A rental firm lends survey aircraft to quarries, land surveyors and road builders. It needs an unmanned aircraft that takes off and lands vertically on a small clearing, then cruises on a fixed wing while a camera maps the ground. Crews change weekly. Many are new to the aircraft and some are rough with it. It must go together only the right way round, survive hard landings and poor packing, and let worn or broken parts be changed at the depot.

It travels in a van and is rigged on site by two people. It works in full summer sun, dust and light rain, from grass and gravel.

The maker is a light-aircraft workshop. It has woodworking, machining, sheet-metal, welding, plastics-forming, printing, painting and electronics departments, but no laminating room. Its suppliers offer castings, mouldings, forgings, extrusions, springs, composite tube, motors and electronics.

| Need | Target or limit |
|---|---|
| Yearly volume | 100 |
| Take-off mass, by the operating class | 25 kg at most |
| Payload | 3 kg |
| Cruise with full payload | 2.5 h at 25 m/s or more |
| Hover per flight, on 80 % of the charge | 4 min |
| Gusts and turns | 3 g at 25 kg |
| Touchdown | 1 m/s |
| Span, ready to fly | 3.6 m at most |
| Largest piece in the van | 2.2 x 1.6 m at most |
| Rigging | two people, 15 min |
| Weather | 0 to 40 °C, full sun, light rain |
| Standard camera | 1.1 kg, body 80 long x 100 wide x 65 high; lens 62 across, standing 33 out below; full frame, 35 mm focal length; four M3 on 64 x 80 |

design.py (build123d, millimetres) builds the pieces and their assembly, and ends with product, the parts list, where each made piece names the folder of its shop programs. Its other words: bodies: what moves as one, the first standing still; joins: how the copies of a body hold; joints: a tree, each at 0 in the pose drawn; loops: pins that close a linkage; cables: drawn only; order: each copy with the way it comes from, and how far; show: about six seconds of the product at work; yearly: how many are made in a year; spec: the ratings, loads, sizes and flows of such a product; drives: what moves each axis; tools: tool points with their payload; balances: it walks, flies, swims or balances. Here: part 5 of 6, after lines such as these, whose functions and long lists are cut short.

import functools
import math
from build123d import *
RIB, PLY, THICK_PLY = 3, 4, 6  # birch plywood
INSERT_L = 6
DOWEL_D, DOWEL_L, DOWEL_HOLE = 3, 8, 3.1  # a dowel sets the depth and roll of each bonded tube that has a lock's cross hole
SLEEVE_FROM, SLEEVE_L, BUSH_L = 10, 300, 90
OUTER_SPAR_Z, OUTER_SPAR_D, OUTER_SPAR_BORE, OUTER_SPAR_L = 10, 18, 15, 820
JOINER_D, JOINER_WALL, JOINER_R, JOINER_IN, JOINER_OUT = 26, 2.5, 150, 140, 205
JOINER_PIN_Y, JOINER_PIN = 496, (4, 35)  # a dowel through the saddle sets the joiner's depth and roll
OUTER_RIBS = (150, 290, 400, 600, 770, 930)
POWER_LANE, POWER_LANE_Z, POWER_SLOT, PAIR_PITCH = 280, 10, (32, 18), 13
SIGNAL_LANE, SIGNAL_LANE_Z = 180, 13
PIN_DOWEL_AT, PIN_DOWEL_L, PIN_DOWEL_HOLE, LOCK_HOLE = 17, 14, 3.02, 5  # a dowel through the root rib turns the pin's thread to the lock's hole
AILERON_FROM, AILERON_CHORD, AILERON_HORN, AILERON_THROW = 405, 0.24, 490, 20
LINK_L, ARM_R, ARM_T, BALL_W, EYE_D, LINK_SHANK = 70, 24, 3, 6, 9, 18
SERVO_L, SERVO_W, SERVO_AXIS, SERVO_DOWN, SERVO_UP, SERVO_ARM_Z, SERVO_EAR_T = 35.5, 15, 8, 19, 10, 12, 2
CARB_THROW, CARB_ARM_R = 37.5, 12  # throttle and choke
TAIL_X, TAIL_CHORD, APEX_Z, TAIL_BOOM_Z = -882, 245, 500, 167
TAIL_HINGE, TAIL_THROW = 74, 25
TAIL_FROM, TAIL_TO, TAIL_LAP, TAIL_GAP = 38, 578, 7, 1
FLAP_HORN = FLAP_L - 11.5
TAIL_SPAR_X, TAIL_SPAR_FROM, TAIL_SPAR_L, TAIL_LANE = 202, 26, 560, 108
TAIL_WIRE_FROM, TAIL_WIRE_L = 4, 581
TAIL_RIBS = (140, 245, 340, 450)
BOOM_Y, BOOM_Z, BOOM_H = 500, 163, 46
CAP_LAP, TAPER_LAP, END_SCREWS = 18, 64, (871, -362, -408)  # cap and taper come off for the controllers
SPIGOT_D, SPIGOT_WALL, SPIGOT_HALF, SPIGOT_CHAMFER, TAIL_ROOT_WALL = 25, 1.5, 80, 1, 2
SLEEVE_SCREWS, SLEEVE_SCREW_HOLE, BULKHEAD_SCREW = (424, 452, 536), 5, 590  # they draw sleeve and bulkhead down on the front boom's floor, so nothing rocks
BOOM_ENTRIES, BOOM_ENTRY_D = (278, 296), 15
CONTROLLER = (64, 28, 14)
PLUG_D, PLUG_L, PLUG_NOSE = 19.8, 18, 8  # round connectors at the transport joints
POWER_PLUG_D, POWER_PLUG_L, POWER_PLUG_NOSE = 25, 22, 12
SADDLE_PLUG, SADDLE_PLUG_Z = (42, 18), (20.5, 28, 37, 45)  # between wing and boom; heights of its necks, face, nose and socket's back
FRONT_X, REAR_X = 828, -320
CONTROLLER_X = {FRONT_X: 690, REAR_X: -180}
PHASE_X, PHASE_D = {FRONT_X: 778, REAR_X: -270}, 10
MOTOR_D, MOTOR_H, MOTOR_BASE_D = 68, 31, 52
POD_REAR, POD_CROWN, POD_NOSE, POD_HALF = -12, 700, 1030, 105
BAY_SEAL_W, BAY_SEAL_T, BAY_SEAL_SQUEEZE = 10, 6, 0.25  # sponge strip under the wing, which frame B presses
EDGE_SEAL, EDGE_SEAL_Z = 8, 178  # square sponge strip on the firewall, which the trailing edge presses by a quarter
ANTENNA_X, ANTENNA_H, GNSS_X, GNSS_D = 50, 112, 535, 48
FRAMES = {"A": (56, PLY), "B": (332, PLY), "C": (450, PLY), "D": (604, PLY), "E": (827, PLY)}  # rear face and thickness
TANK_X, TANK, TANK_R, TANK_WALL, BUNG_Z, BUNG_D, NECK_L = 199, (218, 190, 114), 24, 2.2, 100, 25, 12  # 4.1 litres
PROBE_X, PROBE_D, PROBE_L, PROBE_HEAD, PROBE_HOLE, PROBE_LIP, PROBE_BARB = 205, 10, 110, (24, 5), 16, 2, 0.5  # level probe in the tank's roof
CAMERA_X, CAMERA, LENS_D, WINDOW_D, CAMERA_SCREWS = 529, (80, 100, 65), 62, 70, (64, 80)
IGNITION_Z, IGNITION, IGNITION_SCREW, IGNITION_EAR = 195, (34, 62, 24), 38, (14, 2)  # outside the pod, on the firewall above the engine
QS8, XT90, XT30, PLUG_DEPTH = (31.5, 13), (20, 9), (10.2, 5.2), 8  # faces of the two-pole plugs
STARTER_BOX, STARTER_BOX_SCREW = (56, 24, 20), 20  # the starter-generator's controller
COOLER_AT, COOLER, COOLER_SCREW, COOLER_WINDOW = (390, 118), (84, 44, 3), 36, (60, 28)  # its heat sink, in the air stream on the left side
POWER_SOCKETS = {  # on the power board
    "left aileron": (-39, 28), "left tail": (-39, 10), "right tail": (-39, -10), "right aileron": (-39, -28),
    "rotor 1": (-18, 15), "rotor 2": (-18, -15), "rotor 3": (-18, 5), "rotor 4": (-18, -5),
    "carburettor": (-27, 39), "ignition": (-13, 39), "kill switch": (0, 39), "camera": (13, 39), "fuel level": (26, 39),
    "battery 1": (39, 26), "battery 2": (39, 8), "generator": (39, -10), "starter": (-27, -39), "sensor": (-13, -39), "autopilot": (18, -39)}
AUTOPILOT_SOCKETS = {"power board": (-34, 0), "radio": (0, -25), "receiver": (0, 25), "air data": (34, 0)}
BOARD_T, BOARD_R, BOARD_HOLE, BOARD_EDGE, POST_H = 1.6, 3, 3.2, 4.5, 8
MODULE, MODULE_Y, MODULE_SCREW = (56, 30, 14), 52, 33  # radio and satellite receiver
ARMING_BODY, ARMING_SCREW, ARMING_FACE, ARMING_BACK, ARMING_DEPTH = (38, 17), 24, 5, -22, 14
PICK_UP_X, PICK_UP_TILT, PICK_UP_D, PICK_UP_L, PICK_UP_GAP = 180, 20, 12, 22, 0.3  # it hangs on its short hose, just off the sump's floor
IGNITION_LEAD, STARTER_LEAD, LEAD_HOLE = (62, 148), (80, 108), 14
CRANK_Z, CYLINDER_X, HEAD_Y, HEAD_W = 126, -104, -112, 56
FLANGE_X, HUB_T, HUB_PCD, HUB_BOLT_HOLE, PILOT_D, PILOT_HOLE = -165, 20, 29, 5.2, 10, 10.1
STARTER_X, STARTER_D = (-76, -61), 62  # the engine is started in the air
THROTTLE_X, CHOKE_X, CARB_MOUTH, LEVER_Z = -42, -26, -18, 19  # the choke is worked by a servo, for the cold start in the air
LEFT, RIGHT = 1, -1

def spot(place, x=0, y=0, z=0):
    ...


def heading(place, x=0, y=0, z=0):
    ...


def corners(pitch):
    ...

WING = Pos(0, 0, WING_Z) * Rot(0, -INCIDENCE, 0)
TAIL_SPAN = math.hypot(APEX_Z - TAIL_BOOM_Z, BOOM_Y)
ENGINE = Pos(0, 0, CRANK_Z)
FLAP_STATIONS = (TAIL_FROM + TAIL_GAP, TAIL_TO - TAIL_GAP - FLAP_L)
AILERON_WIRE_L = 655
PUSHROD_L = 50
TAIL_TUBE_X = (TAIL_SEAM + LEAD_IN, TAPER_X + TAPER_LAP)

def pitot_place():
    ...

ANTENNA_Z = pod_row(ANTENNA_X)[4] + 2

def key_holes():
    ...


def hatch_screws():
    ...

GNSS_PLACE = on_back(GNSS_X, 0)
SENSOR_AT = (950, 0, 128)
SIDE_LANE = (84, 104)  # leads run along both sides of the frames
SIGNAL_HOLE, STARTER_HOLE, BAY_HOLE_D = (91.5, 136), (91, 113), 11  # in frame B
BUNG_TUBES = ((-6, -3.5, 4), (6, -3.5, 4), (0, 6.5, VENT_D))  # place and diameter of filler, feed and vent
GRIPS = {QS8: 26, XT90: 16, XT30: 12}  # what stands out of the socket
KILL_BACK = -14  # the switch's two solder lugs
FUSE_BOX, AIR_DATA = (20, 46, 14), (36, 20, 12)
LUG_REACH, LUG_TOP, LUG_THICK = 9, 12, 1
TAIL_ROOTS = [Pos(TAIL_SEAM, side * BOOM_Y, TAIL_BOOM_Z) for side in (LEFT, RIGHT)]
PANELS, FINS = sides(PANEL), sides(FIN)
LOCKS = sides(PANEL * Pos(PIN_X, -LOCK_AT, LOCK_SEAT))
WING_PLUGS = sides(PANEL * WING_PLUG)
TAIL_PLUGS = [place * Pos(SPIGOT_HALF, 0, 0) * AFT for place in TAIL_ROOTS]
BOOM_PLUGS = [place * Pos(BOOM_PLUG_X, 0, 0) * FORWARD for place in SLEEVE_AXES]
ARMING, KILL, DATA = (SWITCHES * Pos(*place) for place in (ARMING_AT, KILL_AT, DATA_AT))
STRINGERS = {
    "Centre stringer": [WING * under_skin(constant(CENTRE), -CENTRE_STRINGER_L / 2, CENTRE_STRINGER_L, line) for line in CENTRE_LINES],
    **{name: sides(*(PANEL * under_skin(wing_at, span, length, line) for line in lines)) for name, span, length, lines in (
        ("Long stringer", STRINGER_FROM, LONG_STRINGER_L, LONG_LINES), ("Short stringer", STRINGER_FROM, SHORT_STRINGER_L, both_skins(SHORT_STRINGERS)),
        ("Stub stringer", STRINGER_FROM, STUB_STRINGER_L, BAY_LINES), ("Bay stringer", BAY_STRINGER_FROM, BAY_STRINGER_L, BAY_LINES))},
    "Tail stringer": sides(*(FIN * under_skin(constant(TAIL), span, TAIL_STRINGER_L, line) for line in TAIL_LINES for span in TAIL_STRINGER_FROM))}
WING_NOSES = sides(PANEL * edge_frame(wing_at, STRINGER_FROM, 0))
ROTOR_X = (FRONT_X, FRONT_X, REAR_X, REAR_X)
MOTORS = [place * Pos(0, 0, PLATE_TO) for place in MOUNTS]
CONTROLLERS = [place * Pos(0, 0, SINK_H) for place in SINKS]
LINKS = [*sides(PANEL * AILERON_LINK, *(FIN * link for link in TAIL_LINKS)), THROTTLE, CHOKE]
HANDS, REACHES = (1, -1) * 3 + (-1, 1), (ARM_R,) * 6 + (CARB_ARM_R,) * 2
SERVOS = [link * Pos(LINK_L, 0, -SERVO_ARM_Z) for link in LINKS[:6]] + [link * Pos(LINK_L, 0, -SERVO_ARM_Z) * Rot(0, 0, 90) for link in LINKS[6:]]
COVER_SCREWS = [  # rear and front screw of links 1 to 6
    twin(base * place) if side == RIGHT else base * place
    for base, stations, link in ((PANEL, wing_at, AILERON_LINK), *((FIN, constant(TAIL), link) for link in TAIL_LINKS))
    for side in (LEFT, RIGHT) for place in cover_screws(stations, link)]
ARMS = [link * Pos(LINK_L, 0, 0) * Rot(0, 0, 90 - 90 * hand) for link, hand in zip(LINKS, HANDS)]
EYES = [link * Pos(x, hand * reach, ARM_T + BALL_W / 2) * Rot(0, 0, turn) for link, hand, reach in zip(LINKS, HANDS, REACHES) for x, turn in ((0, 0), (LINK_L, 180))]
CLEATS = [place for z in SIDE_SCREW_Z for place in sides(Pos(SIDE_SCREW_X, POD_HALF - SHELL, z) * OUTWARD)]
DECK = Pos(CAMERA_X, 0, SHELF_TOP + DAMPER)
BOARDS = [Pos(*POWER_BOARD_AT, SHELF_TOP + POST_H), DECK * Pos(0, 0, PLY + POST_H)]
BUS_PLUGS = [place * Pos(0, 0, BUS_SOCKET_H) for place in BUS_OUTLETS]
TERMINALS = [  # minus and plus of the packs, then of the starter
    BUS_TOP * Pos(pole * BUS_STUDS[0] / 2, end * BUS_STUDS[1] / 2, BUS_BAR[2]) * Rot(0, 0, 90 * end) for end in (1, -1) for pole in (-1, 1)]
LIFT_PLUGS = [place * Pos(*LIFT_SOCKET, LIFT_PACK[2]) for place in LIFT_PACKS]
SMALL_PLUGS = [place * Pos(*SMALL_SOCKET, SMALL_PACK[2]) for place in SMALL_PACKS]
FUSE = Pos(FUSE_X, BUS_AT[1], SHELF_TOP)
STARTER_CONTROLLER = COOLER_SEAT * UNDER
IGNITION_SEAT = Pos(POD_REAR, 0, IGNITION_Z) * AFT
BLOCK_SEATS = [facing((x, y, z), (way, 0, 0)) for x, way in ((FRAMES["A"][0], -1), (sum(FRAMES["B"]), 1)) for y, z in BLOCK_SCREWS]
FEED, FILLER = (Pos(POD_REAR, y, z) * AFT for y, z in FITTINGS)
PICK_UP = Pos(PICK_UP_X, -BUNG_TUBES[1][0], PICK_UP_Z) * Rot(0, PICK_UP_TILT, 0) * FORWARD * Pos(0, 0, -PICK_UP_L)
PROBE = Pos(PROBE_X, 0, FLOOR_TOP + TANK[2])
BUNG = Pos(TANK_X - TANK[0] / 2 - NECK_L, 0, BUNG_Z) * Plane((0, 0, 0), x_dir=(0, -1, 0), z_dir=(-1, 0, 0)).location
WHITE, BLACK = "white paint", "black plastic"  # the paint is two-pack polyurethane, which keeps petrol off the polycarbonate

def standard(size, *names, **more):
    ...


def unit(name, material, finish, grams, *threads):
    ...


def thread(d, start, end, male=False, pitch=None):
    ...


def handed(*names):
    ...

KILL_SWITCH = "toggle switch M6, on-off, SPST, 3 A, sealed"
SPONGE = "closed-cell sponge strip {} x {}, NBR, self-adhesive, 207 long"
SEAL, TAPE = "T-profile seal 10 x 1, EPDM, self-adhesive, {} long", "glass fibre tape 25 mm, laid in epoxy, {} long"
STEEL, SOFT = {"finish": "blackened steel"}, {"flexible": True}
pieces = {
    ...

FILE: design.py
    "Arming socket": unit("QS8 two-pole panel socket with flange, side entry, 110 A, 300 A peak", "PA6", BLACK, 30),
    "Arming plug": unit("QS8 two-pole arming plug, bridged, anti-spark, with two latches, 110 A, 300 A peak", "PA6", "red plastic", 28),
    "Kill switch": unit(KILL_SWITCH, "brass", "steel", 3.4, thread(6, (0, 0, 0), (0, 0, 9), True, 0.75)),
    "Kill switch lever": unit(KILL_SWITCH, "brass", "chrome", 0.5),
    "Data socket": unit("USB-C panel socket M12 x 1, with sealing cap", "brass", BLACK, 9, thread(12, (0, 0, 0), (0, 0, -16), True, 1)),
    "Bus socket": unit("XT90 two-pole socket, upright, solder pins, 45 A, 90 A peak", "brass and nylon", "yellow plastic", 7),
    "Bus plug": unit("XT90 two-pole plug, 45 A, 90 A peak", "PA6", "yellow plastic", 8),
    "Lift battery": unit("lithium polymer battery pack 6S, 22.2 V, 10 Ah, 25 C, with protection, thermistor and QS8 socket", "lithium polymer", "dark grey plastic", 1400),
    "Avionics battery": unit("lithium polymer battery pack 3S, 11.1 V, 2.2 Ah, 25 C, with protection, thermistor and XT30 socket", "lithium polymer", "blue plastic", 180),
    "Lift battery plug": unit("QS8 two-pole plug, anti-spark, 110 A, 300 A peak", "PA6", BLACK, 22),
    "Avionics battery plug": unit("XT30 two-pole plug, 15 A", "PA6", "yellow plastic", 1),
    "Fuse module": unit("holder with slow fuse 150 A, Hall current sensor and voltage tap, 60 V", "PBT", BLACK, 35),
    "Ring terminal": unit("upright ring terminal 10 mm2, M5", "copper", "tin", 3.6),
    "Starter terminal": unit("upright ring terminal 2.5 mm2, M5", "copper", "tin", 2),
    "Terminal washer": unit("conical spring washer DIN 6796 M5, 5.3 x 11 x 1.2", "spring steel", "zinc steel", 0.7),
    "Board post": unit("male-female hexagon standoff M3 x 8 + 10, brass", "brass", "brass", 2, thread(3, (0, 0, 0), (0, 0, -10), True), thread(3, (0, 0, POST_H), (0, 0, POST_H - 6))),
    "Radio modem": unit("radio modem 900 MHz, 5 V 4 W", "aluminium", "black anodised", 55),
    "Satellite receiver": unit("RTK satellite receiver, 5 V 1.5 W", "aluminium", "aluminium", 50),
    "Satellite antenna": unit("dual-band satellite patch antenna, 48 mm", "ceramic", "dark grey plastic", 35),
    "Whip antenna": unit("whip antenna 900 MHz, 50 ohm, bulkhead mount", "brass", BLACK, 16, thread(6, (0, 0, 0), (0, 0, -13), True)),
    "Air data module": unit("airspeed sensor and compass module, 5 V 0.1 W", "ABS", BLACK, 12),

    "Pitot tube": unit("pitot-static tube 6 x 357, carbon", "carbon fibre", BLACK, 16),
    "Camera": unit("full-frame mapping camera with 35 mm lens, exposure contact and USB, 12 V 8 W", "aluminium", "black anodised", 1100, *(thread(3, (x, y, 0), (x, y, 8)) for x, y in corners(CAMERA_SCREWS))),
    "Tank bung": unit("expanding petrol tank stopper 25 mm with brass tubes of 4, 4 and 6 mm", "rubber NBR", "black rubber", 18),
    "Fuel fitting": unit("bulkhead hose fitting for 3 mm hose", "brass", "brass", 5),
    "Fuel pick-up": unit("felt clunk filter 12 x 22 for 3 mm hose", "brass", "brass", 11),
    "Level probe": unit("capacitive fuel level probe 10 x 110, push-in, 5 V 5 mA, output 0.5 to 4.5 V", "aluminium", "aluminium", 20),
    "Filler coupling": unit("self-closing fuel coupling, bulkhead M8 x 1, for 3 mm hose", "brass", "steel", 13, thread(8, (0, 0, 0), (0, 0, -12), True, 1)),
    "Filler cap": unit("push-on dust cap for an 11 mm coupling", "rubber NBR", "black rubber", 1.2),
    "Hose tie": unit("cable tie 2.5 x 100, nylon, 80 N", "PA6", "white plastic", 0.1) | SOFT,
    "Fairing plug": unit("blanking plug for a 16 mm hole, EPDM", "rubber EPDM", "white rubber", 0.8),
    **{name: unit(SEAL.format(length), "rubber EPDM", "white rubber", round(length * 0.014, 1))
       for name, length in (("Sill seal left", 488), ("Sill seal right", 488), ("Arch seal rear", 270), ("Arch seal front", 285))},
    "Bay seal": unit(SPONGE.format(BAY_SEAL_W, BAY_SEAL_T), "foam NBR", "black foam", 2),
    "Edge seal": unit(SPONGE.format(EDGE_SEAL, EDGE_SEAL), "foam NBR", "black foam", 2),
    **{name: unit(TAPE.format(length), "glass fibre", "light grey plastic", round(length * 0.013, 1)) | SOFT
       for name, length in (("Keel tape rear", 495), ("Keel tape front", 420), ("Nose tape", 165))},
    "Plate pin": unit("spring pin ISO8752 4 x 10", "spring steel", "blackened steel", 0.6),
    "Tail lock screw": unit("knurled thumb screw M4 x 45, tall head", "steel", "blackened steel", 8, thread(4, (0, 0, -26), (0, 0, -45), True)),
    "Tank strap": unit("non-slip hook-and-loop strap 20 x 700", "fabric", "black fabric", 12) | SOFT,
    "Battery strap": unit("non-slip hook-and-loop strap 20 x 500", "fabric", "black fabric", 9) | SOFT,
    "Hatch screw": unit("knurled thumb screw M3 x 8, tall head", "stainless steel", "stainless steel", 2.6, thread(3, (0, 0, 0), (0, 0, -8), True)),

    **standard("ISO7380 M2.5x8", "Servo screw"),
    **standard("ISO4762 M3x6", "Board screw", "Controller screw", "Bus bar screw"),
    **standard("ISO4762 M3x8", "Damper screw"),
    **standard("ISO4762 M3x8", "Starter controller screw", finish="stainless steel"),
    **standard("ISO4762 M3x10", "Cooler screw", finish="stainless steel"),
    **standard("ISO4762 M3x10", "Camera screw", "Band screw", **STEEL),
    **standard("ISO4762 M3x12", "Module screw"),
    **standard("ISO4762 M3x16", "Bus block screw"),
    **standard("ISO4762 M4x14", "Apex screw", **STEEL),
    **standard("ISO4762 M4x16", "Block screw", "Lock screw"),
    **standard("ISO4762 M5x10", "Terminal screw"),
    **standard("ISO4762 M5x35", "Pusher bolt", **STEEL),
    **standard("ISO4762 M6x14", "Engine screw", **STEEL),
    **standard("ISO4762 M6x16", "Boom bolt", **STEEL),
    **standard("ISO4762 M6x50", "Wing bolt"),
    **standard("ISO7380 M2.5x5", "Catch screw", "Latch screw"),
    **standard("ISO7380 M3x8", "Side screw", **STEEL),
    **standard("ISO7380 M3x6", "Sink screw", finish="stainless steel"),
    **standard("ISO7380 M3x8", "Boom end screw", "Bulkhead screw", finish="stainless steel"),
    **standard("ISO7380 M4x6", "Sleeve screw", finish="stainless steel"),
    **standard("ISO10642 M3x8", "Cover screw", finish="stainless steel"),
    **standard("ISO7380 M3x10", "Link screw", "Arming screw", **STEEL),
    **standard("ISO7380 M3x18", "Propeller screw", **STEEL),
    **standard("ISO7380 M4x8", "Motor screw"),
    **standard("ISO7380 M4x16", "Ignition screw"),
    **standard("CLINCH M2.5", "Latch nut"),
    **standard("CLINCH M4", "Sleeve nut"),
    **standard(f"ISO2338 {DOWEL_D}x{DOWEL_L}", "Spigot dowel", "Tube dowel"),
    **standard(f"ISO2338 {DOWEL_D}x{PIN_DOWEL_L}", "Incidence dowel"),
    **standard("ISO2338 {}x{}".format(*JOINER_PIN), "Joiner dowel"),
    **standard("TAPPING 2.9x9.5", "Bus cover screw"),
    **standard("ISO10511 M3", "Post nut", "Damper nut", "Module nut", "Bus block nut", "Arming nut"),
    **standard("ISO10511 M4", "Ignition nut"),
    **standard("ISO7040 M6", "Isolator nut"),
    **standard("ISO4032 M2.5", "Catch nut", "Servo nut"),
    **standard("ISO4032 M3", "Pushrod nut"),
    **standard("ISO4032 M5", "Terminal nut"),
    **standard("ISO4032 M6", "Antenna nut"),
    **standard("ISO4035 M6x0.75", "Kill switch nut"),
    **standard("ISO4035 M8x1", "Filler nut"),
    **standard("ISO4035 M12x1", "Data socket nut"),
    **standard("DIN137 M4", "Lock spring washer"),
    **standard("ISO7089 M4", "Block washer", "Lock washer", "Ignition washer"),
    **standard("ISO7089 M6", "Isolator washer", "Wing bolt washer", "Boom bolt washer"),
    **standard(f"ROD M3x{PUSHROD_L}", "Pushrod"),
    **standard(f"INSERT M3x{INSERT_L}", "Cleat insert", "Hatch insert", "Cover insert", "Boom end insert", "Bulkhead insert", "Bus insert", "Cooler insert"),
    **standard(f"INSERT M4x{INSERT_L}", "Apex insert", "Tail lock insert"),
}


def copies(name, *numbers):
    return [f"{name}-{n}" for n in numbers or (1,)]


def share(name, owner, count):
    """The copies that belong to the owner-th of several like units."""
    return copies(name, *range(count * (owner - 1) + 1, count * owner + 1))


def every(name, count):
    return share(name, 1, count)


def xyz(vector):
    return [round(value, 3) for value in Vector(vector)]


def joined(how, base, *others):
    return [[base, other, how] for other in others]


SIDES = ((1, "left", LEFT), (2, "right", RIGHT))
ROTORS = ("front left rotor", "front right rotor", "rear left rotor", "rear right rotor")
SPINS = (-1, 1, 1, -1)
BLADES = ("Lift propeller CW-1", "Lift propeller CCW-1", "Lift propeller CCW-2", "Lift propeller CW-2")
CONTROLS = ("left aileron", "right aileron", "upper left ruddervator", "upper right ruddervator", "lower left ruddervator", "lower right ruddervator", "throttle", "choke")
THROWS = (AILERON_THROW,) * 2 + (TAIL_THROW,) * 4 + (CARB_THROW,) * 2
SERVO_ARMS = [*every("Servo arm", 6), *every("Short servo arm", 2)]
SURFACES = [[f"Aileron inner {name}-1", f"Aileron outer {name}-1", f"Horn-{n}"] for n, name, _ in SIDES]
SURFACES += [[f"Ruddervator-{k}", f"Horn-{k + 2}"] for k in range(1, 5)] + [["Throttle lever-1"], ["Choke lever-1"]]
BAYS, COVERS = ([f"{panel} servo {piece} {name}-{k}" for panel, k in (("Aileron", 1), ("Tail", 1), ("Tail", 2)) for _, name, _ in SIDES] for piece in ("bay", "cover"))

# ---------------------------------------------------------------- axes

bodies = {"airframe": ["Floor-1"], "pusher": ["Crankshaft-1", "Pusher-1", "Pusher washer-1", *every("Pusher bolt", 4)]}
joints = [{"name": "pusher", "type": "hinge", "on": "airframe", "moves": "pusher", "at": xyz(spot(ENGINE, FLANGE_X)), "axis": [1, 0, 0]}]
drives = [{"joint": "pusher", "by": ["Engine-1", "Crankshaft-1"], "rated": 3.5, "peak": 5, "speed": 8000 * 6}]
loops = []

for k, (rotor, motor) in enumerate(zip(ROTORS, MOTORS), 1):
    bodies[rotor] = [f"Motor bell-{k}", BLADES[k - 1], f"Propeller plate-{k}", *share("Propeller screw", k, 4)]
    joints.append({"name": rotor, "type": "hinge", "on": "airframe", "moves": rotor, "at": xyz(spot(motor, z=MOTOR_H / 2)), "axis": [0, 0, 1]})
    drives.append({"joint": rotor, "by": [f"Motor stator-{k}", f"Motor bell-{k}"], "rated": 1.9, "peak": 3, "speed": 6500 * 6})

for k, (control, link, throw) in enumerate(zip(CONTROLS, LINKS, THROWS), 1):
    arm, pushrod, axis = f"{control} servo", f"{control} rod", xyz(heading(link, z=1))
    bodies[control] = [*SURFACES[k - 1], f"Link ball-{2 * k - 1}", f"Link screw-{2 * k - 1}"]
    bodies[arm] = [SERVO_ARMS[k - 1], f"Link ball-{2 * k}", f"Link screw-{2 * k}"]
    bodies[pushrod] = [f"Pushrod-{k}", *share("Ball link", k, 2), *share("Pushrod nut", k, 2)]
    joints += [
        {"name": control, "type": "hinge", "on": "airframe", "moves": control, "at": xyz(link.position), "axis": axis, "range": [-throw, throw]},
        {"name": arm, "type": "hinge", "on": "airframe", "moves": arm, "at": xyz(ARMS[k - 1].position), "axis": axis},
        {"name": pushrod, "type": "hinge", "on": arm, "moves": pushrod, "at": xyz(EYES[2 * k - 1].position), "axis": axis}]
    loops.append({"between": [pushrod, control], "at": xyz(EYES[2 * k - 2].position), "axis": axis})
    drives.append({"joint": control, "by": [f"Servo-{k}", SERVO_ARMS[k - 1]], "rated": 0.6, "peak": 2, "speed": 400})

# ---------------------------------------------------------------- joins

POD_FRAMES = [f"Frame {name}-1" for name in FRAMES]
TAPES = ["Keel tape rear-1", "Keel tape front-1", "Nose tape-1"]
ENGINE_PARTS = ["Engine-1", "Crankshaft-1", *every("Crank bearing", 2), "Starter-1", "Crank sensor-1", "Carburettor-1",
                "Throttle lever-1", "Choke lever-1", "Silencer-1", "Silencer outlet-1", "Spark plug cap-1"]


def sticks(name, n=None):
    """Copies of a stringer with their places: all, or those of the left (1) or right (2) side."""
    return [(f"{name}-{k}", place) for k, place in enumerate(STRINGERS[name], 1) if n in (None, 2 - k % 2)]


def skinned(stringers, upper, lower):
    return [[upper if heading(place, z=1).Z > 0 else lower, copy, "glue"] for copy, place in stringers]


def wing_sticks(n):
    return [stick for name in ("Long stringer", "Short stringer", "Stub stringer", "Bay stringer") for stick in sticks(name, n)]


joins = [
    *joined("glue", "Floor-1", "Firewall-1", *POD_FRAMES),
    *joined("glue", "Shelf-1", *POD_FRAMES[1:4]),
    ["Shelf-1", "Fuse module-1", "glue"],  # on foam tape that peels off
    ["Cooler frame-1", "Pod shell left-1", "glue"], *joined("press", "Cooler frame-1", *every("Cooler insert", 2)),
    ["Bay seal-1", "Centre skin lower-1", "glue"], ["Edge seal-1", "Firewall-1", "glue"],  # self-adhesive
    *joined("glue", "Lens gaiter-1", "Pod shell left-1", "Pod shell right-1"),  # with silicone; its collar only grips the lens
    ["Battery divider-1", "Lift battery-1", "glue"],  # self-adhesive
    *joined("glue", "Throttle shelf-1", "Firewall-1", "Frame A-1"),
    *joined("glue", "Firewall-1", *every("Firewall cleat", 4), "Fuel fitting-1"),
    *joined("press", "Bus block-1", *every("Bus insert", 2)),
    *(join for bar in every("Bus bar", 2) for join in joined("solder", bar, *every("Bus socket", 4))),
    ["Pitot holder-1", "Pitot tube-1", "glue"], ["Antenna plinth-1", "Hatch-1", "glue"],
    ["Pitot holder-1", "Air data module-1", "glue"], ["Antenna plinth-1", "Satellite antenna-1", "glue"],  # on foam tape that peels off
    ["Pod shell left-1", "Pod shell right-1", "glue"], *joined("glue", "Switch panel-1", "Pod shell left-1", "Frame C-1", "Frame D-1"),
    ["Arch seal rear-1", "Fairing-1", "glue"], *joined("press", "Fairing-1", *every("Fairing plug", 4)),
    ["Antenna seat-1", "Fairing-1", "glue"], ["Hatch bar rear-1", "Frame C-1", "glue"], ["Hatch bar front-1", "Frame E-1", "glue"],
    ["Probe grommet-1", "Level probe-1", "press"], ["Filler cap-1", "Filler coupling-1", "press"],  # rubber, stretched on by hand
    ["Tank bung-1", "Tank-1", "press"],  # goes in slack, and its own screw spreads it
    ["Arming plug-1", "Arming socket-1", "snap"],
    *([f"Bus plug-{k}", f"Bus socket-{k}", "press"] for k in range(1, 5)),  # held by sprung contacts, and pulled by hand
    # The straps close by hook and loop
    *(join for strap in every("Tank strap", 2) for join in joined("tie", strap, "Tank-1", "Floor-1")),
    *(join for strap in every("Battery strap", 2) for join in joined("tie", strap, *every("Lift battery", 2), *every("Avionics battery", 2), "Floor-1")),
    *(join for spar in ("Centre spar-1", "Rear spar-1") for join in joined("glue", spar, *every("Hard rib", 2), *every("Centre rib", 4), "Saddle left-1", "Saddle right-1")),
    *(join for half in ("Centre skin upper-1", "Centre skin lower-1") for join in joined(
        "glue", half, *every("Hard rib", 2), *every("Centre rib", 4), "Saddle left-1", "Saddle right-1", "Centre nose strip-1", "Centre edge strip-1")),
    *skinned(sticks("Centre stringer"), "Centre skin upper-1", "Centre skin lower-1"),
    *joined("glue", "Centre skin upper-1", "Centre skin lower-1", "Fairing-1"),
    *([surface[0], other, "glue"] for surface in SURFACES for other in surface[1:]),
]
for n, name, _ in SIDES:
    wing_ribs = [f"Wing rib {k + 1}-{n}" for k in range(len(OUTER_RIBS))]
    tail_ribs = copies("Tail rib", *range(n, 2 * len(TAIL_RIBS) + 1, 2))
    tail_ends = [f"Apex {name}-1", f"Tail root {name}-1"]
    joins += [
        *joined("glue", f"Pod shell {name}-1", "Firewall-1", *POD_FRAMES, f"Skid {name}-1", "Pitot holder-1", f"Sill seal {name}-1", "Arch seal front-1", *TAPES),
        [f"Lift battery plug-{n}", f"Lift battery-{n}", "press"], [f"Avionics battery plug-{n}", f"Avionics battery-{n}", "press"],  # by sprung contacts
        [f"Battery pad-{n}", f"Lift battery-{n}", "glue"],  # self-adhesive
        *joined("glue", f"Hard rib-{n}", *copies("Wing bolt sleeve", n, n + 2)), *joined("glue", f"Saddle {name}-1", *copies("Boom bolt sleeve", n, n + 2)),
        # Every insert is knurled brass, melted into the nylon with a hot tip
        [f"Apex insert-{n}", "Apex left-1", "press"], [f"Boom end insert-{n}", f"Boom cap-{n}", "press"],
        *joined("press", f"Boom taper-{n}", f"Tail lock insert-{n}", *copies("Boom end insert", n + 2, n + 4)),
        [f"Wing joiner-{n}", "Centre spar-1", "glue"], *joined("glue", f"Saddle {name}-1", f"Wing socket-{n}", f"Saddle socket-{n}", f"Joiner dowel-{n}"),
        *joined("glue", f"Joiner sleeve-{n}", f"Spar bush-{n}", f"Root rib {name}-1", *wing_ribs[:2]),
        *joined("glue", f"Outer spar-{n}", f"Spar bush-{n}", *wing_ribs[2:], f"Wing tip {name}-1"),
        *joined("glue", f"Root rib {name}-1", f"Incidence pin-{n}", f"Incidence dowel-{n}", f"Wing plug-{n}"),
        *joined("glue", f"Aileron web-{n}", *copies("Hinge lug", n, n + 2, n + 4)),
        *joined("glue", BAYS[n - 1], f"Aileron web-{n}", f"Outer spar-{n}", f"Wing skin lower {name}-1"),
        *(join for bay in BAYS[n + 1::2] for join in joined("glue", bay, f"Tail web-{n}", f"Tail spar-{n}", f"Tail skin lower {name}-1")),
        [f"Aileron hinge wire-{n}", f"Wing tip {name}-1", "glue"],  # only a drop at one end of each hinge wire, which a twist breaks
        [f"Wing skin upper {name}-1", f"Wing skin lower {name}-1", "glue"],
        *(join for half in ("upper", "lower") for join in joined(
            "glue", f"Wing skin {half} {name}-1", f"Root rib {name}-1", *wing_ribs, f"Aileron web-{n}", f"Wing tip {name}-1", f"Wing nose strip {name}-1", f"Wing edge strip-{n}")),
        *skinned(wing_sticks(n), f"Wing skin upper {name}-1", f"Wing skin lower {name}-1"),
        *joined("glue", f"Tail spar-{n}", *tail_ribs, *tail_ends),
        [f"Tail web-{n}", f"Hinge lug-{n + 6}", "glue"], [f"Tail hinge wire-{n}", tail_ends[1], "glue"],
        *joined("glue", f"Tail spigot-{n}", tail_ends[1], f"Plug bush-{n}"), [f"Tail plug-{n}", f"Plug bush-{n}", "glue"], [f"Spigot dowel-{n}", tail_ends[1], "glue"],
        [f"Tail skin upper-{n}", f"Tail skin lower {name}-1", "glue"],
        *(join for half in (f"Tail skin upper-{n}", f"Tail skin lower {name}-1") for join in joined("glue", half, *tail_ribs, f"Tail web-{n}", f"Tail nose strip-{n}", *tail_ends)),
        *skinned(sticks("Tail stringer", n), f"Tail skin upper-{n}", f"Tail skin lower {name}-1"),
        *joined("glue", f"Tail skin upper-{n}", *copies("Tail doubler", n, n + 2)),
        *joined("glue", f"Main boom {name}-1", f"Boom sleeve-{n}", f"Saddle plug-{n}", *copies("Boom hardpoint", n, n + 2)),
        *joined("press", f"Main boom {name}-1", *share("Latch nut", n, 2)),
        *joined("press", f"Boom sleeve-{n}", *share("Sleeve nut", n, len(SLEEVE_SCREWS))), [f"Bulkhead insert-{n}", f"Boom bulkhead-{n}", "press"],
        [f"Front boom {name}-1", f"Drain tube-{n}", "glue"],
        *joined("glue", f"Sleeve nose-{n}", f"Boom sleeve-{n}", f"Boom socket-{n}"), [f"Boom plug-{n}", f"Boom bulkhead-{n}", "glue"],
        *joined("glue", f"Boom taper-{n}", f"Tail tube-{n}", f"Tube dowel-{n}"), *joined("glue", f"Socket bush-{n}", f"Tail tube-{n}", f"Tail socket-{n}"),
    ]
for k, boom in enumerate(handed("Front boom", "Main boom"), 1):
    joins += [[f"Motor band-{k}", f"{boom}-1", "clamp"], [f"Plate pin-{k}", f"Motor plate-{k}", "press"], [f"Cleat insert-{k}", f"Firewall cleat-{k}", "press"],
              [f"Hatch insert-{k}", f"Hatch bar {'rear' if k <= 2 else 'front'}-1", "press"]]
for k, bay in enumerate(BAYS, 1):
    joins += joined("press", bay, *share("Cover insert", k, 2))

# ---------------------------------------------------------------- order of assembly

# Ribs are bonded in a comb jig that sets their stations and twist, and each hardpoint while its own bolt draws it to the boom's roof
# The skins' epoxy cures in the jig at 35 C, the middle of their range in the sun
# Leads are drawn in before a skin or shell closes over them; connectors are bonded into their holders on the bench, and no epoxy passes a sliding seat
# Screws into metal take threadlocker, and plain nuts too; hose ends are wired
ABOVE, BELOW, AHEAD, BEHIND, PORT, STARBOARD = (0, 0, 1), (0, 0, -1), (1, 0, 0), (-1, 0, 0), (0, LEFT, 0), (0, RIGHT, 0)


def put(names, way=None, travel=40):
    names = [names] if isinstance(names, str) else names
    return {"put": names, "from": xyz(Vector(way).normalized()), "travel": travel} if way else {"put": names}


def put_along(name, places, travel=20):
    """Each copy comes along the z axis of its place."""
    return [put(f"{name}-{k}", heading(place, z=1), travel) for k, place in enumerate(places, 1)]


def notched(stringers):
    return [put(copy, heading(place, z=1), 10) for copy, place in stringers]


def group(name, steps, way, travel=40):
    return [{"group": name, "steps": steps}, put(f"@{name}", way, travel)]


def tied(names):
    return {"put": names, "in_place": "tied"}


def servo_steps(k):
    out = heading(LINKS[k - 1], z=1)
    return [put([f"Servo-{k}", SERVO_ARMS[k - 1]], out), put(share("Servo screw", k, 2), out, 8.5), put(share("Servo nut", k, 2), -out, 6)]


def below(k):
    return heading(LINKS[k - 1], y=HANDS[k - 1])


def bay_steps(k):
    inserts = [put(f"Cover insert-{n}", heading(COVER_SCREWS[n - 1], z=1), 12) for n in (2 * k - 1, 2 * k)]
    return [put(BAYS[k - 1], below(k), 25), *inserts]


def cover_steps(k):
    screws = [put(f"Cover screw-{n}", heading(COVER_SCREWS[n - 1], z=1), 12) for n in (2 * k - 1, 2 * k)]
    return [*group(f"{CONTROLS[k - 1]} drive", [put(COVERS[k - 1]), *servo_steps(k)], below(k), 35), *screws]


def rod_steps(k, way, travel):
    """Two ball links, each with its lock nut, on a threaded rod."""
    along = heading(LINKS[k - 1], x=1)
    ends = [put([f"{name}-{2 * k - end}" for name in names], along * (1 - 2 * end), 14) for end in (0, 1) for names in (["Pushrod nut"], ["Ball link", "Link ball"])]
    return group(f"{CONTROLS[k - 1]} link", [put(f"Pushrod-{k}"), *ends], way, travel)


def link_steps(k):
    out = heading(LINKS[k - 1], z=1)
    return [*rod_steps(k, below(k), 20), put(share("Link screw", k, 2), out, 11)]


def surface_steps(k):
    link = LINKS[k - 1]
    first, *others, horn = SURFACES[k - 1]
    steps = [put(first), *(put(other, heading(link, z=1), 12) for other in others), put(horn, below(k), 20)]
    name = f"{CONTROLS[k - 1]} with horn"
    return [{"group": name, "steps": steps}, {"put": [f"@{name}"], "path": [xyz(heading(link, x=-18)), xyz(below(k) * 40)]}]


def outer_wing_steps(n, name, side):
    out, up, hinge = heading(PANELS[n - 1], y=side), heading(PANELS[n - 1], z=1), LINKS[n - 1]
    return group(f"{name} wing", [
        put(f"Joiner sleeve-{n}"), put(f"Spar bush-{n}", out, BUSH_L + 10), put(f"Outer spar-{n}", out, BUSH_L + 10),
        *(put(f"Wing rib {k}-{n}", -out, SLEEVE_L) for k in (2, 1)),
        *(put(f"Wing rib {k}-{n}", out, OUTER_SPAR_L) for k in (3, 4, 5, 6)),
        put(f"Root rib {name}-1", -out), put([f"Incidence pin-{n}", f"Wing plug-{n}"], -out), put(f"Incidence dowel-{n}", up, PIN_DOWEL_L + 2),
        *group(f"{name} aileron web", [put(f"Aileron web-{n}"), put(copies("Hinge lug", n, n + 2, n + 4), heading(hinge, x=1), 25)], heading(hinge, x=-1)),
        *bay_steps(n), *notched(wing_sticks(n)), put(f"Wing nose strip {name}-1", heading(WING_NOSES[n - 1], x=1), 15),
        put(f"Wing skin lower {name}-1", -up), put(f"Wing edge strip-{n}", up, 15), put(f"Wing skin upper {name}-1", up, 50), put(f"Wing tip {name}-1", out, 20),
        *surface_steps(n), put(f"Aileron hinge wire-{n}", heading(hinge, z=1), AILERON_WIRE_L + 30), *cover_steps(n), *link_steps(n)], out, JOINER_OUT + 10)


def tail_half_steps(n, name, side):
    down, up = heading(FINS[n - 1], y=side), heading(FINS[n - 1], z=1)
    return [
        put(f"Tail spar-{n}"),
        *(put(f"Tail rib-{k}", down, TAIL_SPAR_L) for k in range(n, 2 * len(TAIL_RIBS) + 1, 2)),
        *group(f"{name} tail web", [put(f"Tail web-{n}"), put(f"Hinge lug-{n + 6}", AHEAD, 25)], BEHIND), *bay_steps(n + 2), *bay_steps(n + 4),
        *notched(sticks("Tail stringer", n)), put(f"Tail nose strip-{n}", AHEAD, 15),
        put(f"Tail root {name}-1", down), put(f"Tail skin lower {name}-1", -up),
        *group(f"{name} upper tail skin", [put(f"Tail skin upper-{n}"), put(copies("Tail doubler", n, n + 2), -up, 10)], up),
        *surface_steps(n + 2), *surface_steps(n + 4),
        put(f"Apex {name}-1", -down), put(f"Tail hinge wire-{n}", -down, TAIL_WIRE_L + 20), *cover_steps(n + 2), *cover_steps(n + 4),
        put(f"Tail spigot-{n}", AHEAD, SPIGOT_HALF + 10), put(f"Plug bush-{n}", AHEAD, 115), put(f"Spigot dowel-{n}", BELOW, 10), put(f"Tail plug-{n}", AHEAD, 30),
        *link_steps(n + 2), *link_steps(n + 4)]


def controller_steps(k, way):
    steps = [put(f"Controller sink-{k}"), put(f"Motor controller-{k}", ABOVE), put(share("Controller screw", k, 2), ABOVE, 12)]
    return [*group(f"controller {k}", steps, way, 300), put(share("Sink screw", k, 2), BELOW, 12), put(f"Boom grommet-{k}", ABOVE, 5)]


def rotor_steps(k):
    motor = [f"Motor base-{k}", f"Motor stator-{k}", *share("Motor bearing", k, 2), f"Motor bell-{k}"]
    steps = [put(f"Motor plate-{k}"), put(f"Plate pin-{k}", ABOVE, 12), put(motor, ABOVE, 10), put(share("Motor screw", k, 4), BELOW, 16)]
    return [*group(f"motor {k}", steps, ABOVE, 15), put(f"Motor band-{k}", BELOW, 50), put(share("Band screw", k, 2), BELOW, 12)]


def boom_steps(n, name, side):
    out, sleeve_screws = (0, side, 0), len(SLEEVE_SCREWS)
    return [
        *group(f"{name} main boom", [
            put(f"Main boom {name}-1"), put(f"Boom hardpoint-{n}", AHEAD, 420), put(f"Boom hardpoint-{n + 2}", AHEAD, 110), *controller_steps(n + 2, BEHIND),
            put(share("Latch nut", n, 2), (0, -side, 0), 5),
            *group(f"{name} sleeve", [put(f"Boom sleeve-{n}"), put(share("Sleeve nut", n, sleeve_screws), ABOVE, 5)], AHEAD, 80),
            put(f"Sleeve nose-{n}", AHEAD, 15), put(f"Boom socket-{n}", AHEAD, 25), put(f"Saddle plug-{n}", ABOVE, 10),
            *group(f"{name} taper", [
                put(f"Boom taper-{n}"), put([f"Tail lock insert-{n}", *copies("Boom end insert", n + 2, n + 4)], BELOW, 10),
                put(f"Tail tube-{n}", AHEAD, 290), *group(f"{name} socket bush", [put(f"Socket bush-{n}"), put(f"Tail socket-{n}", BEHIND, 25)], AHEAD, 210),
                put(f"Tube dowel-{n}", ABOVE, 10)], BEHIND, TAPER_LAP + 10),
            put(copies("Boom end screw", n + 2, n + 4), BELOW, 12), *rotor_steps(n + 2)], BELOW),
        put(copies("Boom bolt washer", n, n + 2), ABOVE), put(copies("Boom bolt", n, n + 2), ABOVE, 50),
        *group(f"{name} front boom", [
            put(f"Front boom {name}-1"),
            *group(f"{name} bulkhead", [put(f"Boom bulkhead-{n}"), put(f"Bulkhead insert-{n}", BELOW, 10), put(f"Boom plug-{n}", BEHIND, 25)], BEHIND, 210),
            put(f"Bulkhead screw-{n}", BELOW, 12), *controller_steps(n, AHEAD),
            put(f"Drain tube-{n}", BELOW, 10), *group(f"{name} cap", [put(f"Boom cap-{n}"), put(f"Boom end insert-{n}", BELOW, 10)], AHEAD, CAP_LAP + 5),
            put(f"Boom end screw-{n}", BELOW, 12), put(f"Catch plate-{n}", out, 10), put(share("Catch screw", n, 2), out, 10),
            put(share("Catch nut", n, 2), (0, -side, 0), 6), *rotor_steps(n)], AHEAD, 190),
        {"put": [f"Latch base-{n}", f"Latch lever-{n}"], "path": [[2, 0, 0], [0, 15 * side, 0]]}, put(share("Latch screw", n, 2), out, 16),
        put(share("Sleeve screw", n, sleeve_screws), BELOW, 10)]


def both_sides(name, travel, first=1):
    return [put(f"{name}-{first + n - 1}", (0, side, 0), travel) for n, _, side in SIDES]


PICK_UP_MIDDLE = spot(PICK_UP, z=PICK_UP_L / 2)
order = [
    put("Floor-1"), put("Frame C-1", BEHIND, 480), put("Frame B-1", BEHIND, 360), put("Frame A-1", BEHIND, 80),
    put("Frame D-1", AHEAD, 240), put("Shelf-1", AHEAD, 290), put("Frame E-1", AHEAD, 15),
    put(every("Wing block", 4), ABOVE), *put_along("Block washer", BLOCK_SEATS, 5), *put_along("Block screw", BLOCK_SEATS),
    *group("carburettor drives", [put("Throttle shelf-1"), *servo_steps(7), *servo_steps(8)], BEHIND, 15),
    *group("firewall", [
        put("Firewall-1"), put(every("Firewall cleat", 4), AHEAD, 10), *put_along("Cleat insert", CLEATS, 10), put("Fuel fitting-1", BEHIND, 20),
        put("Filler coupling-1", BEHIND, 25), put("Filler nut-1", AHEAD, 20), put(every("Firewall grommet", 2), BEHIND, 10), put("Edge seal-1", AHEAD, 10),
        put("Ignition unit-1", BEHIND, 10), put(every("Ignition washer", 2), AHEAD, 5), put(every("Ignition screw", 2), AHEAD, 20), put(every("Ignition nut", 2), BEHIND, 10),
        put(every("Engine isolator", 4), BEHIND, 25), put(every("Isolator washer", 4), AHEAD, 20), put(every("Isolator nut", 4), AHEAD, 20)], BEHIND, 30),
    put([*every("Damper", 4), *every("Deck damper", 4)], ABOVE, 12), put(every("Damper nut", 8), BELOW, 8),
    put(every("Board post", 4), ABOVE, 12), put(every("Post nut", 4), BELOW, 8), put("Power board-1", ABOVE), put(every("Board screw", 4), ABOVE, 60),
    *group("bus block", [put("Bus block-1"), put(every("Bus insert", 2), ABOVE, 10), put(every("Terminal nut", 4), ABOVE, 10)], ABOVE),
    put(every("Bus block screw", 2), ABOVE, 20), put(every("Bus block nut", 2), BELOW, 8),
    *group("switch panel", [
        put("Switch panel-1"), put(["Arming socket-1", "Data socket-1"], PORT, 30), put(every("Arming screw", 2), PORT, 12),
        put([*every("Arming nut", 2), "Data socket nut-1"], STARBOARD, 20), put(["Kill switch-1", "Kill switch lever-1"], STARBOARD, 25), put("Kill switch nut-1", PORT, 20)], PORT),
    *group("tank", [
        put("Tank-1"), {"put": ["Fuel pick-up-1"], "path": [xyz(Vector(PICK_UP_MIDDLE.X, 0, BUNG_Z) - PICK_UP_MIDDLE), [-TANK[0], 0, 0]]}, put("Tank bung-1", BEHIND),
        put("Probe grommet-1", ABOVE, 8), put("Level probe-1", ABOVE, PROBE_L + 5)], ABOVE, 150),
    tied(every("Tank strap", 2)),
    put("Arch seal front-1", ABOVE, 90),
    *group("left shell", [
        put("Pod shell left-1"), put("Sill seal left-1", STARBOARD, 10), put(TAPES[:2], ABOVE, 10), put(TAPES[2], BELOW, 10),
        *group("cooler frame", [put("Cooler frame-1"), put(every("Cooler insert", 2), PORT, 10)], STARBOARD, 10)], PORT, 120),
    *group("air data", [put("Pitot holder-1"), put("Air data module-1", ABOVE, 15)], STARBOARD, 30),
    *group("right shell", [put("Pod shell right-1"), put("Sill seal right-1", PORT, 10)], STARBOARD, 120),
    *put_along("Side screw", CLEATS, 12), put("Pitot tube-1", heading(pitot_place(), z=1), 60),
    put(["Skid left-1", "Skid right-1"], BELOW, 20), put("Lens gaiter-1", ABOVE, 60),
    put(["Hatch bar rear-1", "Hatch bar front-1"], BEHIND, 15), *put_along("Hatch insert", hatch_screws(), 10),

    put("Filler cap-1", BEHIND, 12),
    put(every("Engine standoff", 4), BEHIND, 25),
    *group("engine", [put(ENGINE_PARTS), *rod_steps(7, ABOVE, 15), *rod_steps(8, ABOVE, 15), put(copies("Link screw", 13, 15), ABOVE, 15)], BEHIND, 110),
    put(every("Engine screw", 4), BEHIND, 18), put(copies("Link screw", 14, 16), ABOVE, 30), tied(copies("Hose tie")),
    *group("payload", [put("Camera tray-1"), put("Camera-1", ABOVE), put(every("Camera screw", 4), BELOW, 12)], ABOVE, 200),
    put(every("Damper screw", 4), ABOVE, 12),
    *group("starter controller", [put("Starter cooler-1"), put("Starter controller-1", STARBOARD, 10), put(every("Starter controller screw", 2), PORT, 20)], PORT),
    put(every("Cooler screw", 2), PORT, 20), put("Fuse module-1", ABOVE),
    *group("bus bars", [put("Bus socket-1"), put(every("Bus bar", 2), BELOW, 10), put(copies("Bus socket", 2, 3, 4), ABOVE, 10)], ABOVE, 20),
    put(every("Bus bar screw", 2), ABOVE, 25),
    put([*every("Ring terminal", 2), *every("Starter terminal", 2)], ABOVE, 20), put(every("Terminal washer", 4), ABOVE, 20), put(every("Terminal screw", 4), ABOVE, 25),
    put("Bus cover-1", ABOVE, 25), put(every("Bus cover screw", 2), ABOVE, 25),
    *group("avionics", [
        put("Avionics deck-1"), put(share("Board post", 2, 4), ABOVE, 12), put(share("Post nut", 2, 4), BELOW, 8),
        put("Autopilot-1", ABOVE, 10), put(share("Board screw", 2, 4), ABOVE, 10),
        put(["Radio modem-1", "Satellite receiver-1"], ABOVE, 20), put(every("Module screw", 4), ABOVE, 15), put(every("Module nut", 4), BELOW, 8)], ABOVE),
    put(share("Damper screw", 2, 4), ABOVE, 12),

    *group("centre wing", [
        put("Centre spar-1"), *both_sides("Hard rib", 440), put("Rear spar-1", PORT, 560), *both_sides("Centre rib", 300), *both_sides("Centre rib", 160, 3),
        *(put(f"Saddle {name}-1", (0, side, 0), 25) for _, name, side in SIDES), *both_sides("Wing joiner", JOINER_IN + 10),
        {"put": every("Joiner dowel", 2), "path": [xyz(heading(WING, x=41.7)), [0, 0, -40]]}, put(every("Saddle socket", 2), BELOW),
        *put_along("Wing socket", WING_PLUGS, 25), put([*every("Wing bolt sleeve", 4), *every("Boom bolt sleeve", 4)], ABOVE, 50),
        *notched(sticks("Centre stringer")), put("Centre nose strip-1", heading(WING, x=1), 15),
        put("Centre skin lower-1", BELOW), put("Bay seal-1", BELOW, 10), put("Centre edge strip-1", ABOVE, 15), put("Centre skin upper-1", ABOVE, 50),
        *group("fairing", [
            put("Fairing-1"), put(["Antenna seat-1", "Arch seal rear-1"], BELOW, 10), put("Whip antenna-1", ABOVE, 20), put("Antenna nut-1", BELOW, 12)], ABOVE, 60)], ABOVE),
    put(every("Wing bolt washer", 4), ABOVE, 60), put(every("Wing bolt", 4), ABOVE, 100), *put_along("Fairing plug", key_holes(), 10), put(every("Bus plug", 4), ABOVE, 12),
    *(step for side in SIDES for step in boom_steps(*side)),
    *group("tail", [
        *tail_half_steps(*SIDES[0]), put(every("Apex insert", 2), STARBOARD, 10),
        *group("right tail half", tail_half_steps(*SIDES[1]), STARBOARD, 15), put(every("Apex screw", 2), STARBOARD, 30)], BEHIND, SPIGOT_HALF + 20),
    put(every("Tail lock screw", 2), ABOVE, 45),

    *group("left lift battery", [put("Lift battery-1"), put("Battery divider-1", STARBOARD, 10)], ABOVE, 160), put("Lift battery-2", ABOVE, 160),
    put(every("Battery pad", 2), ABOVE, 100), put(every("Avionics battery", 2), ABOVE, 100), tied(every("Battery strap", 2)),
    put([*every("Lift battery plug", 2), *every("Avionics battery plug", 2)], ABOVE, 12),
    *group("hatch", [put("Hatch-1"), put("Antenna plinth-1", ABOVE, 10), put("Satellite antenna-1", heading(GNSS_PLACE, z=1), 15)], ABOVE, 110),
    *put_along("Hatch screw", hatch_screws(), 12),

    # The outer wings come after the packs, whose weight helps to keep the aircraft on its skids; while only one is on, a prop stands under its boom
    *(step for side in SIDES for step in outer_wing_steps(*side)),
    *put_along("Lock washer", LOCKS), *put_along("Lock spring washer", LOCKS), *put_along("Lock screw", LOCKS, 30),
    put(list(BLADES), ABOVE, 15), put(every("Propeller plate", 4), ABOVE, 10), put(every("Propeller screw", 16), ABOVE, 20),
    put("Pusher-1", BEHIND, 30), put("Pusher washer-1", BEHIND, 10), put(every("Pusher bolt", 4), BEHIND), put("Arming plug-1", PORT, 20),
]

# ---------------------------------------------------------------- cables and hoses

RED, DARK, GREY, HOSE = "red rubber", "black rubber", "grey rubber", "light grey rubber"
LANE_Z, SIGNAL_Z = spot(WING, POWER_LANE, 0, POWER_LANE_Z).Z, spot(WING, SIGNAL_LANE, 0, SIGNAL_LANE_Z).Z
BUNDLE, DROP_Y, BESIDE_TANK = 2.3, 14, TANK[1] / 2 + 4.7


def cable(d, finish, *points):
    """Straight runs between the points, with bends of a little over three diameters."""
    points = [Vector(point) for point in points]
    ways = [(b - a).normalized() for a, b in zip(points, points[1:])]
    through = [(points[0], ways[0])]
    for corner, before, after in zip(points[1:], ways, ways[1:]):
        reach = max(3.2 * d * math.tan(math.radians(before.get_angle(after) / 2)), d)
        through += [(corner - before * reach, before), (corner + after * reach, after)]
    through.append((points[-1], ways[-1]))
    return {"d": d, "finish": finish, "through": [["airframe", xyz(point), xyz(way)] for point, way in through]}


def riser(point, level):
    return [point, Vector(point.X, point.Y, level)]


def bridge(start, end, level):
    return [*riser(start, level), *reversed(riser(end, level))]


def on_power_board(name, shift=0):
    x, y = POWER_SOCKETS[name]
    return spot(BOARDS[0], x, y + shift, BOARD_T)


def on_autopilot(name):
    return spot(BOARDS[1], *AUTOPILOT_SOCKETS[name], BOARD_T)


def on_terminal(number):
    return spot(TERMINALS[number], LUG_REACH, 0, LUG_TOP)


def on_plug(place, face, pole):
    """Where the lead of a two-pole plug's minus (-1) or plus (1) leaves it."""
    return spot(place, pole * face[0] / 4, 0, GRIPS[face])


def from_starter_controller(x, level):
    """Up from its top, between the shelf and the shell."""
    return riser(spot(STARTER_CONTROLLER, x, STARTER_BOX[1] / 2, 8), level)


def into_wing(start, level, side, front, dx, dy):
    """Under the fairing, down into the wing, and out along its nose to a saddle's socket."""
    x, y, lane = POWER_LANE + (front - 0.5) * PAIR_PITCH + dx * BUNDLE, side * (DROP_Y - dy * BUNDLE), LANE_Z + dy * BUNDLE
    return [*riser(start, level), (x, y, level), (x, y, lane), (x, side * (BOOM_Y - SADDLE_PLUG[1] / 2), lane)]


def into_boom(side, front, dx, dy, run):
    """Down from a neck of the saddle's plug."""
    return riser(Vector(BOOM_ENTRIES[front] + dx * BUNDLE, side * (BOOM_Y + dy * BUNDLE), BOOM_Z + SADDLE_PLUG_Z[0]), run)

def rotor_cables(k):
    side, front, motor = (LEFT, RIGHT)[(k - 1) % 2], k <= 2, ROTOR_X[k - 1]
    way = 1 if front else -1
    inlet, outlet = (CONTROLLER_X[motor] + end * way * CONTROLLER[0] / 2 for end in (-1, 1))
    height = spot(CONTROLLERS[k - 1], z=CONTROLLER[2] - 4.2).Z
    minus, plus = (on_plug(BUS_PLUGS[k - 1], XT90, pole) for pole in (-1, 1))
    leads = ((4, DARK, minus, -1, -1, 232), (4, RED, plus, 1, -1, 236.5), (2, GREY, on_power_board(f"rotor {k}"), -way, 1, 246))
    cables = []
    for d, finish, start, dx, dy, level in leads:
        y, rise = side * (BOOM_Y + dy * BUNDLE), way * dx * BUNDLE
        run = BOOM_Z + rise if front else height + rise
        cables.append(cable(d, finish, *into_wing(start, level + 4.2 * (k > 2) * (finish == RED), side, front, dx, dy)))
        path, joint = into_boom(side, front, dx, dy, run), BOOM_PLUGS[0].position.X
        if front:
            cables.append(cable(d, finish, *path, (joint - POWER_PLUG_L, y, run)))
            path = [(joint + POWER_PLUG_L, y, run), (inlet - 42, y, run), (inlet - 20, y, height + rise)]
        cables.append(cable(d, finish, *path, (inlet, y, height + rise)))
    top = spot(MOTORS[k - 1], z=4).Z
    for dx, dy in ((1.7, 0), (-0.9, 1.6), (-0.9, -1.6)):
        x, y = PHASE_X[motor] - way * dx, side * BOOM_Y + dy
        cables.append(cable(3, DARK, (outlet, y + 2 * dy, height), (x, y, height), (x, y, top), (motor - way * MOTOR_BASE_D / 2, y + dy, top)))
    return cables


def servo_cables(n, name, side):
    panel, fin, root, y = PANELS[n - 1], FINS[n - 1], TAIL_ROOTS[n - 1], side * (BOOM_Y + BUNDLE)
    socket, over = spot(WING_PLUGS[n - 1], z=-PLUG_L), BOOM_Z + 7
    start = on_power_board(f"{name} aileron")
    cables = [
        cable(3, GREY, *riser(start, 232), (300, side * 26, 232), (SIGNAL_LANE, side * 8, 235), (SIGNAL_LANE, side * 8, SIGNAL_Z),
              (SIGNAL_LANE, side * 400, SIGNAL_Z), spot(WING_PLUGS[n - 1], z=-75), socket),
        cable(3, GREY, spot(WING_PLUGS[n - 1], z=PLUG_L), spot(WING_PLUGS[n - 1], z=50), spot(panel, 195, side * 140, 12), spot(panel, 195, side * 420, 9.5),
              spot(SERVOS[n - 1], 5, 0, -SERVO_DOWN)),
        cable(4, GREY, *into_wing(on_power_board(f"{name} tail"), 236, side, False, -1, 1)),
        cable(4, GREY, *into_boom(side, False, -1, 1, over), (CONTROLLER_X[REAR_X] - 30, y, over), (PHASE_X[REAR_X], y + side * 7, over),
              (TAIL_TUBE_X[1], side * BOOM_Y, TAIL_BOOM_Z), spot(TAIL_PLUGS[n - 1], z=-PLUG_L - 30), spot(TAIL_PLUGS[n - 1], z=-PLUG_L))]
    for shift in (-1, 1):
        lane, span = TAIL_LANE + 2 * shift, FLAP_STATIONS[shift > 0] + FLAP_HORN - SERVO_ARM_Z - SERVO_DOWN + 4
        turn = spot(fin, lane, side * (TAIL_SPAN - 6), 2 * shift)
        cables.append(cable(3, GREY, (spot(root, SPIGOT_HALF - PLUG_L).X, turn.Y, turn.Z), turn, spot(fin, lane, side * (TAIL_TO - 8), 0),
                            spot(fin, lane, side * span, 0), spot(fin, TAIL_HINGE + LINK_L - SERVO_AXIS, side * span, 0)))
    return cables


def into_fuel_bay(start, level, dy, dz):
    """From the power board down the left side, and aft through frame B."""
    x, y, z = sum(FRAMES["B"]) + 16.5 - 1.25 * dz, SIGNAL_HOLE[0] + dy, SIGNAL_HOLE[1] + dz
    return [*riser(start, level), (x, y, level), (x, y, z), (FRAMES["B"][0] - 6, y, z)]


def past_tank(front, rear):
    """Aft along the tank's left side, from one height to another, and up to frame A."""
    y = SIDE_LANE[0] + 2
    return [(TANK_X + 95, BESIDE_TANK, front), (TANK_X - 95, BESIDE_TANK, rear), (FRAMES["A"][0] + 14, y, rear)]


def to_engine(dz):
    """From the starter's controller aft through the fuel bay and the firewall."""
    (y, z), (hole_y, hole_z), low = STARTER_HOLE, STARTER_LEAD, SIDE_LANE[1] - 4 + dz
    return [(COOLER_AT[0] - STARTER_BOX[0] / 2, y, z + dz), (FRAMES["B"][0] - 6, y, z + dz), *past_tank(z + dz, low), (FRAMES["A"][0] - 12, SIDE_LANE[0] + 2, low),
            (POD_REAR + 22, hole_y, hole_z + dz), (POD_REAR - 22, hole_y, hole_z + dz)]


ARMING_PINS = [spot(ARMING, end * ARMING_BODY[0] / 2, 0, ARMING_BACK + 6) for end in (1, -1)]
FUSE_ENDS = [spot(FUSE, 0, y, FUSE_BOX[2]) for y in (18, 0, -18)]
BUNG_ENDS = [spot(BUNG, x, y, 13) for x, y, _ in BUNG_TUBES]
FITTING_ENDS = [spot(place, z=-length) for place, length in ((FEED, 16), (FILLER, 20))]
IGNITION_ENDS = [spot(IGNITION_SEAT, -8, side * IGNITION[1] / 2, IGNITION[2] - 7) for side in (LEFT, RIGHT)]
PROBE_END = spot(PROBE, PROBE_HEAD[0] / 2, 0, PROBE_LIP + PROBE_HEAD[1] / 2)
BETWEEN_SERVOS = (THROTTLE_X + CHOKE_X) / 2 + LINK_L
RADIO, RECEIVER = (DECK * Pos(0, side * MODULE_Y, PLY + MODULE[2]) for side in (RIGHT, LEFT))
PITOT_END = spot(pitot_place(), z=-50)

# Lift rail: two 6S packs in series, 44.4 V, 95 A in hover and 240 A for seconds. Plus runs through the latched arming plug, which cuts rotors and
#   starter, and the fuse, which reports current and voltage to the power board, to the bus bars (8 AWG). Each 80 A controller has two 12 AWG leads
#   from an XT90 on the bars, a signal lead from the power board and three phase leads to its motor; it commutates by back-EMF and brakes electrically.
#   The starter's controller (15 A, two 14 AWG leads from the bars, a three-core lead to the starter) cranks only on its own start signal, which comes
#   in the air. It feeds its own crank sensor, parks the pusher level by it with the ignition off, and reports so before the landing may begin.
#   It loses 6 W in cruise and 30 W at the most, through its cooler.
# Avionics rail: 11.1 to 12.8 V, 4 A steady and 16 A with all servos stalled. The generator (12.8 V, 10 A) feeds it while the engine runs, and two
#   3S packs in the hover and at peaks (50 min alone); each comes in through a 20 A fuse and an ideal diode. Each of the eight servos (1.7 A stalled,
#   with its own position sensor) has a 3 A fuse; camera (0.7 A), ignition (0.5 A) and the 5 V converter have 2 A each.
#   The ignition runs through the kill switch, and through a transistor that stays on only while the autopilot's heartbeat comes.
#   Either stops the engine. The ignition's Hall sensor gives engine speed: 5 V pulses, divided on the power board, filtered and clamped at the processor.
#   The autopilot shuts the choke for cranking, and opens it when that speed shows that the engine has fired.
# Logic rail: 5 V, 2 A, from the power board to the autopilot, and from there to radio, satellite receiver and air data module.
#   It feeds the tank's level probe (5 mA, through 47 ohms), whose divided signal the autopilot reports on the ground and in flight.
#   The autopilot logs the camera's exposure contact against the receiver's time pulse; the camera's memory is read out at the data socket.
# A grey lead is one sheath with all the cores of what it serves, out and back; the starter's has three, and the aerial and spark leads are coaxial
# Each lead has a plug and a loop of slack at boards, controllers, servos and hatch, so that these come out
cables = [
    cable(6, RED, *riser(on_plug(LIFT_PLUGS[0], QS8, 1), 165), (670, ARMING_PINS[0].Y, 165), (640, ARMING_PINS[0].Y, ARMING_PINS[0].Z), ARMING_PINS[0]),
    cable(6, RED, ARMING_PINS[1], (428, ARMING_PINS[1].Y, ARMING_PINS[1].Z), (428, 93, 145), (428, 93, 212), *reversed(riser(FUSE_ENDS[0], 212))),
    cable(6, RED, *bridge(FUSE_ENDS[2], on_terminal(1), 200)),
    cable(6, DARK, *bridge(on_plug(LIFT_PLUGS[0], QS8, -1), on_plug(LIFT_PLUGS[1], QS8, 1), 170)),
    cable(6, DARK, *riser(on_plug(LIFT_PLUGS[1], QS8, -1), 180), (640, -30, 220), (450, -12, 220), *reversed(riser(on_terminal(0), 220))),
    *(lead for k in range(1, 5) for lead in rotor_cables(k)),
    *(lead for side in SIDES for lead in servo_cables(*side)),
    *(cable(2.5, finish, *bridge(on_plug(plug, XT30, pole), on_power_board(f"battery {n}", 2.5 * pole), 202 + 1.5 * pole))
      for n, plug in enumerate(SMALL_PLUGS, 1) for finish, pole in ((RED, 1), (DARK, -1))),
    *(cable(2.5, finish, *from_starter_controller(19 + 3 * pole, 195), *reversed(riser(on_power_board("generator", 2.5 * pole), 195))) for finish, pole in ((RED, 1), (DARK, -1))),
    *(cable(2, RED, spot(KILL, 2.5 * end, 0, KILL_BACK - RIB + 1), spot(KILL, 2.5 * end, -12, -12), spot(KILL, 2.5 * end, -57 + 1.5 * end, -12),
            *((x, y, 188 - 1.5 * end) for x, y in ((FRAMES["C"][0] + 10, 78), (440, 72), (408, 72))),
            *reversed(riser(on_power_board("kill switch") + (end, 0, 0), 188 - 1.5 * end))) for end in (-1, 1)),
    cable(4, DARK, spot(DATA, z=-16), spot(DATA, z=CAMERA[1] / 2 - DATA.position.Y)),
    cable(2, GREY, *riser(FUSE_ENDS[1], 182), (426, -16, 182), *reversed(riser(on_power_board("sensor"), 182))),
    cable(4, GREY, *bridge(on_power_board("autopilot"), on_autopilot("power board"), 199)),
    cable(3, GREY, *bridge(on_power_board("camera"), spot(DECK, 56, 4, -50), 207), spot(DECK, CAMERA[0] / 2, 4, -50)),
    cable(3, GREY, *bridge(on_autopilot("radio"), spot(RADIO, 10), 196)),
    cable(3, GREY, *bridge(on_autopilot("receiver"), spot(RECEIVER, -10), 196)),
    cable(3, GREY, *riser(on_autopilot("air data"), 192), (FRAMES["E"][0], 0, 180), (SENSOR_AT[0] - 45, 0, SENSOR_AT[2] + 6), (SENSOR_AT[0] - AIR_DATA[0] / 2, 0, SENSOR_AT[2] + 6)),
    cable(3, DARK, spot(GNSS_PLACE, z=-6.8), spot(GNSS_PLACE, z=-40), *reversed(riser(spot(RECEIVER, 18), 225))),
    cable(3, DARK, *riser(spot(RADIO, -18), 228), (450, -39, 227), (300, -39, 227), (240, -36, 232), (170, -24, 229), (ANTENNA_X + 22, 0, 207.5), (ANTENNA_X, 0, 205),
          (ANTENNA_X, 0, ANTENNA_Z - 13)),
    *(cable(3, GREY, *into_fuel_bay(on_power_board("carburettor") + (3 - dy / 2, -dy, 0), level, dy, -2), *past_tank(front, rear), (x + LINK_L, SIDE_LANE[0] + 2, rear),
            (x + LINK_L, 50, 118), (x + LINK_L, SERVO_L - SERVO_AXIS, 118))
      for x, level, dy, front, rear in ((THROTTLE_X, 178, -2, 133, 115), (CHOKE_X, 183, 2, 128, 110))),
    cable(3, GREY, *into_fuel_bay(on_power_board("ignition"), 188, 2, 2), *past_tank(138, 120), (FRAMES["A"][0] - 12, SIDE_LANE[0] + 2, 120), (POD_REAR + 22, *IGNITION_LEAD),
          (IGNITION_ENDS[0].X, *IGNITION_LEAD), (IGNITION_ENDS[0].X, IGNITION_LEAD[0], IGNITION_ENDS[0].Z), IGNITION_ENDS[0]),
    cable(2, GREY, *into_fuel_bay(on_power_board("fuel level", 2), 192.5, -2, 2), (TANK_X + 105, 88, 160), (TANK_X + 85, 72, PROBE_END.Z), PROBE_END + (25, 0, 0), PROBE_END),
    cable(5, DARK, IGNITION_ENDS[1], IGNITION_ENDS[1] - (0, 45, 0), (-55, HEAD_Y - 16, CRANK_Z), (CYLINDER_X + 18, HEAD_Y - 16, CRANK_Z)),
    cable(2, RED, spot(IGNITION_SEAT, -8, 0, IGNITION[2]), *reversed(riser(spot(ENGINE, STARTER_X[1] - 4, 0, STARTER_D / 2), IGNITION_ENDS[0].Z))),
    cable(3, DARK, *from_starter_controller(-19, 198), (COOLER_AT[0] - 19, -52, 198), *reversed(riser(on_terminal(2), 198))),
    cable(3, RED, *from_starter_controller(-24, 198), (COOLER_AT[0] - 24, -82, 198), (402, -82, 198), *reversed(riser(on_terminal(3), 198))),
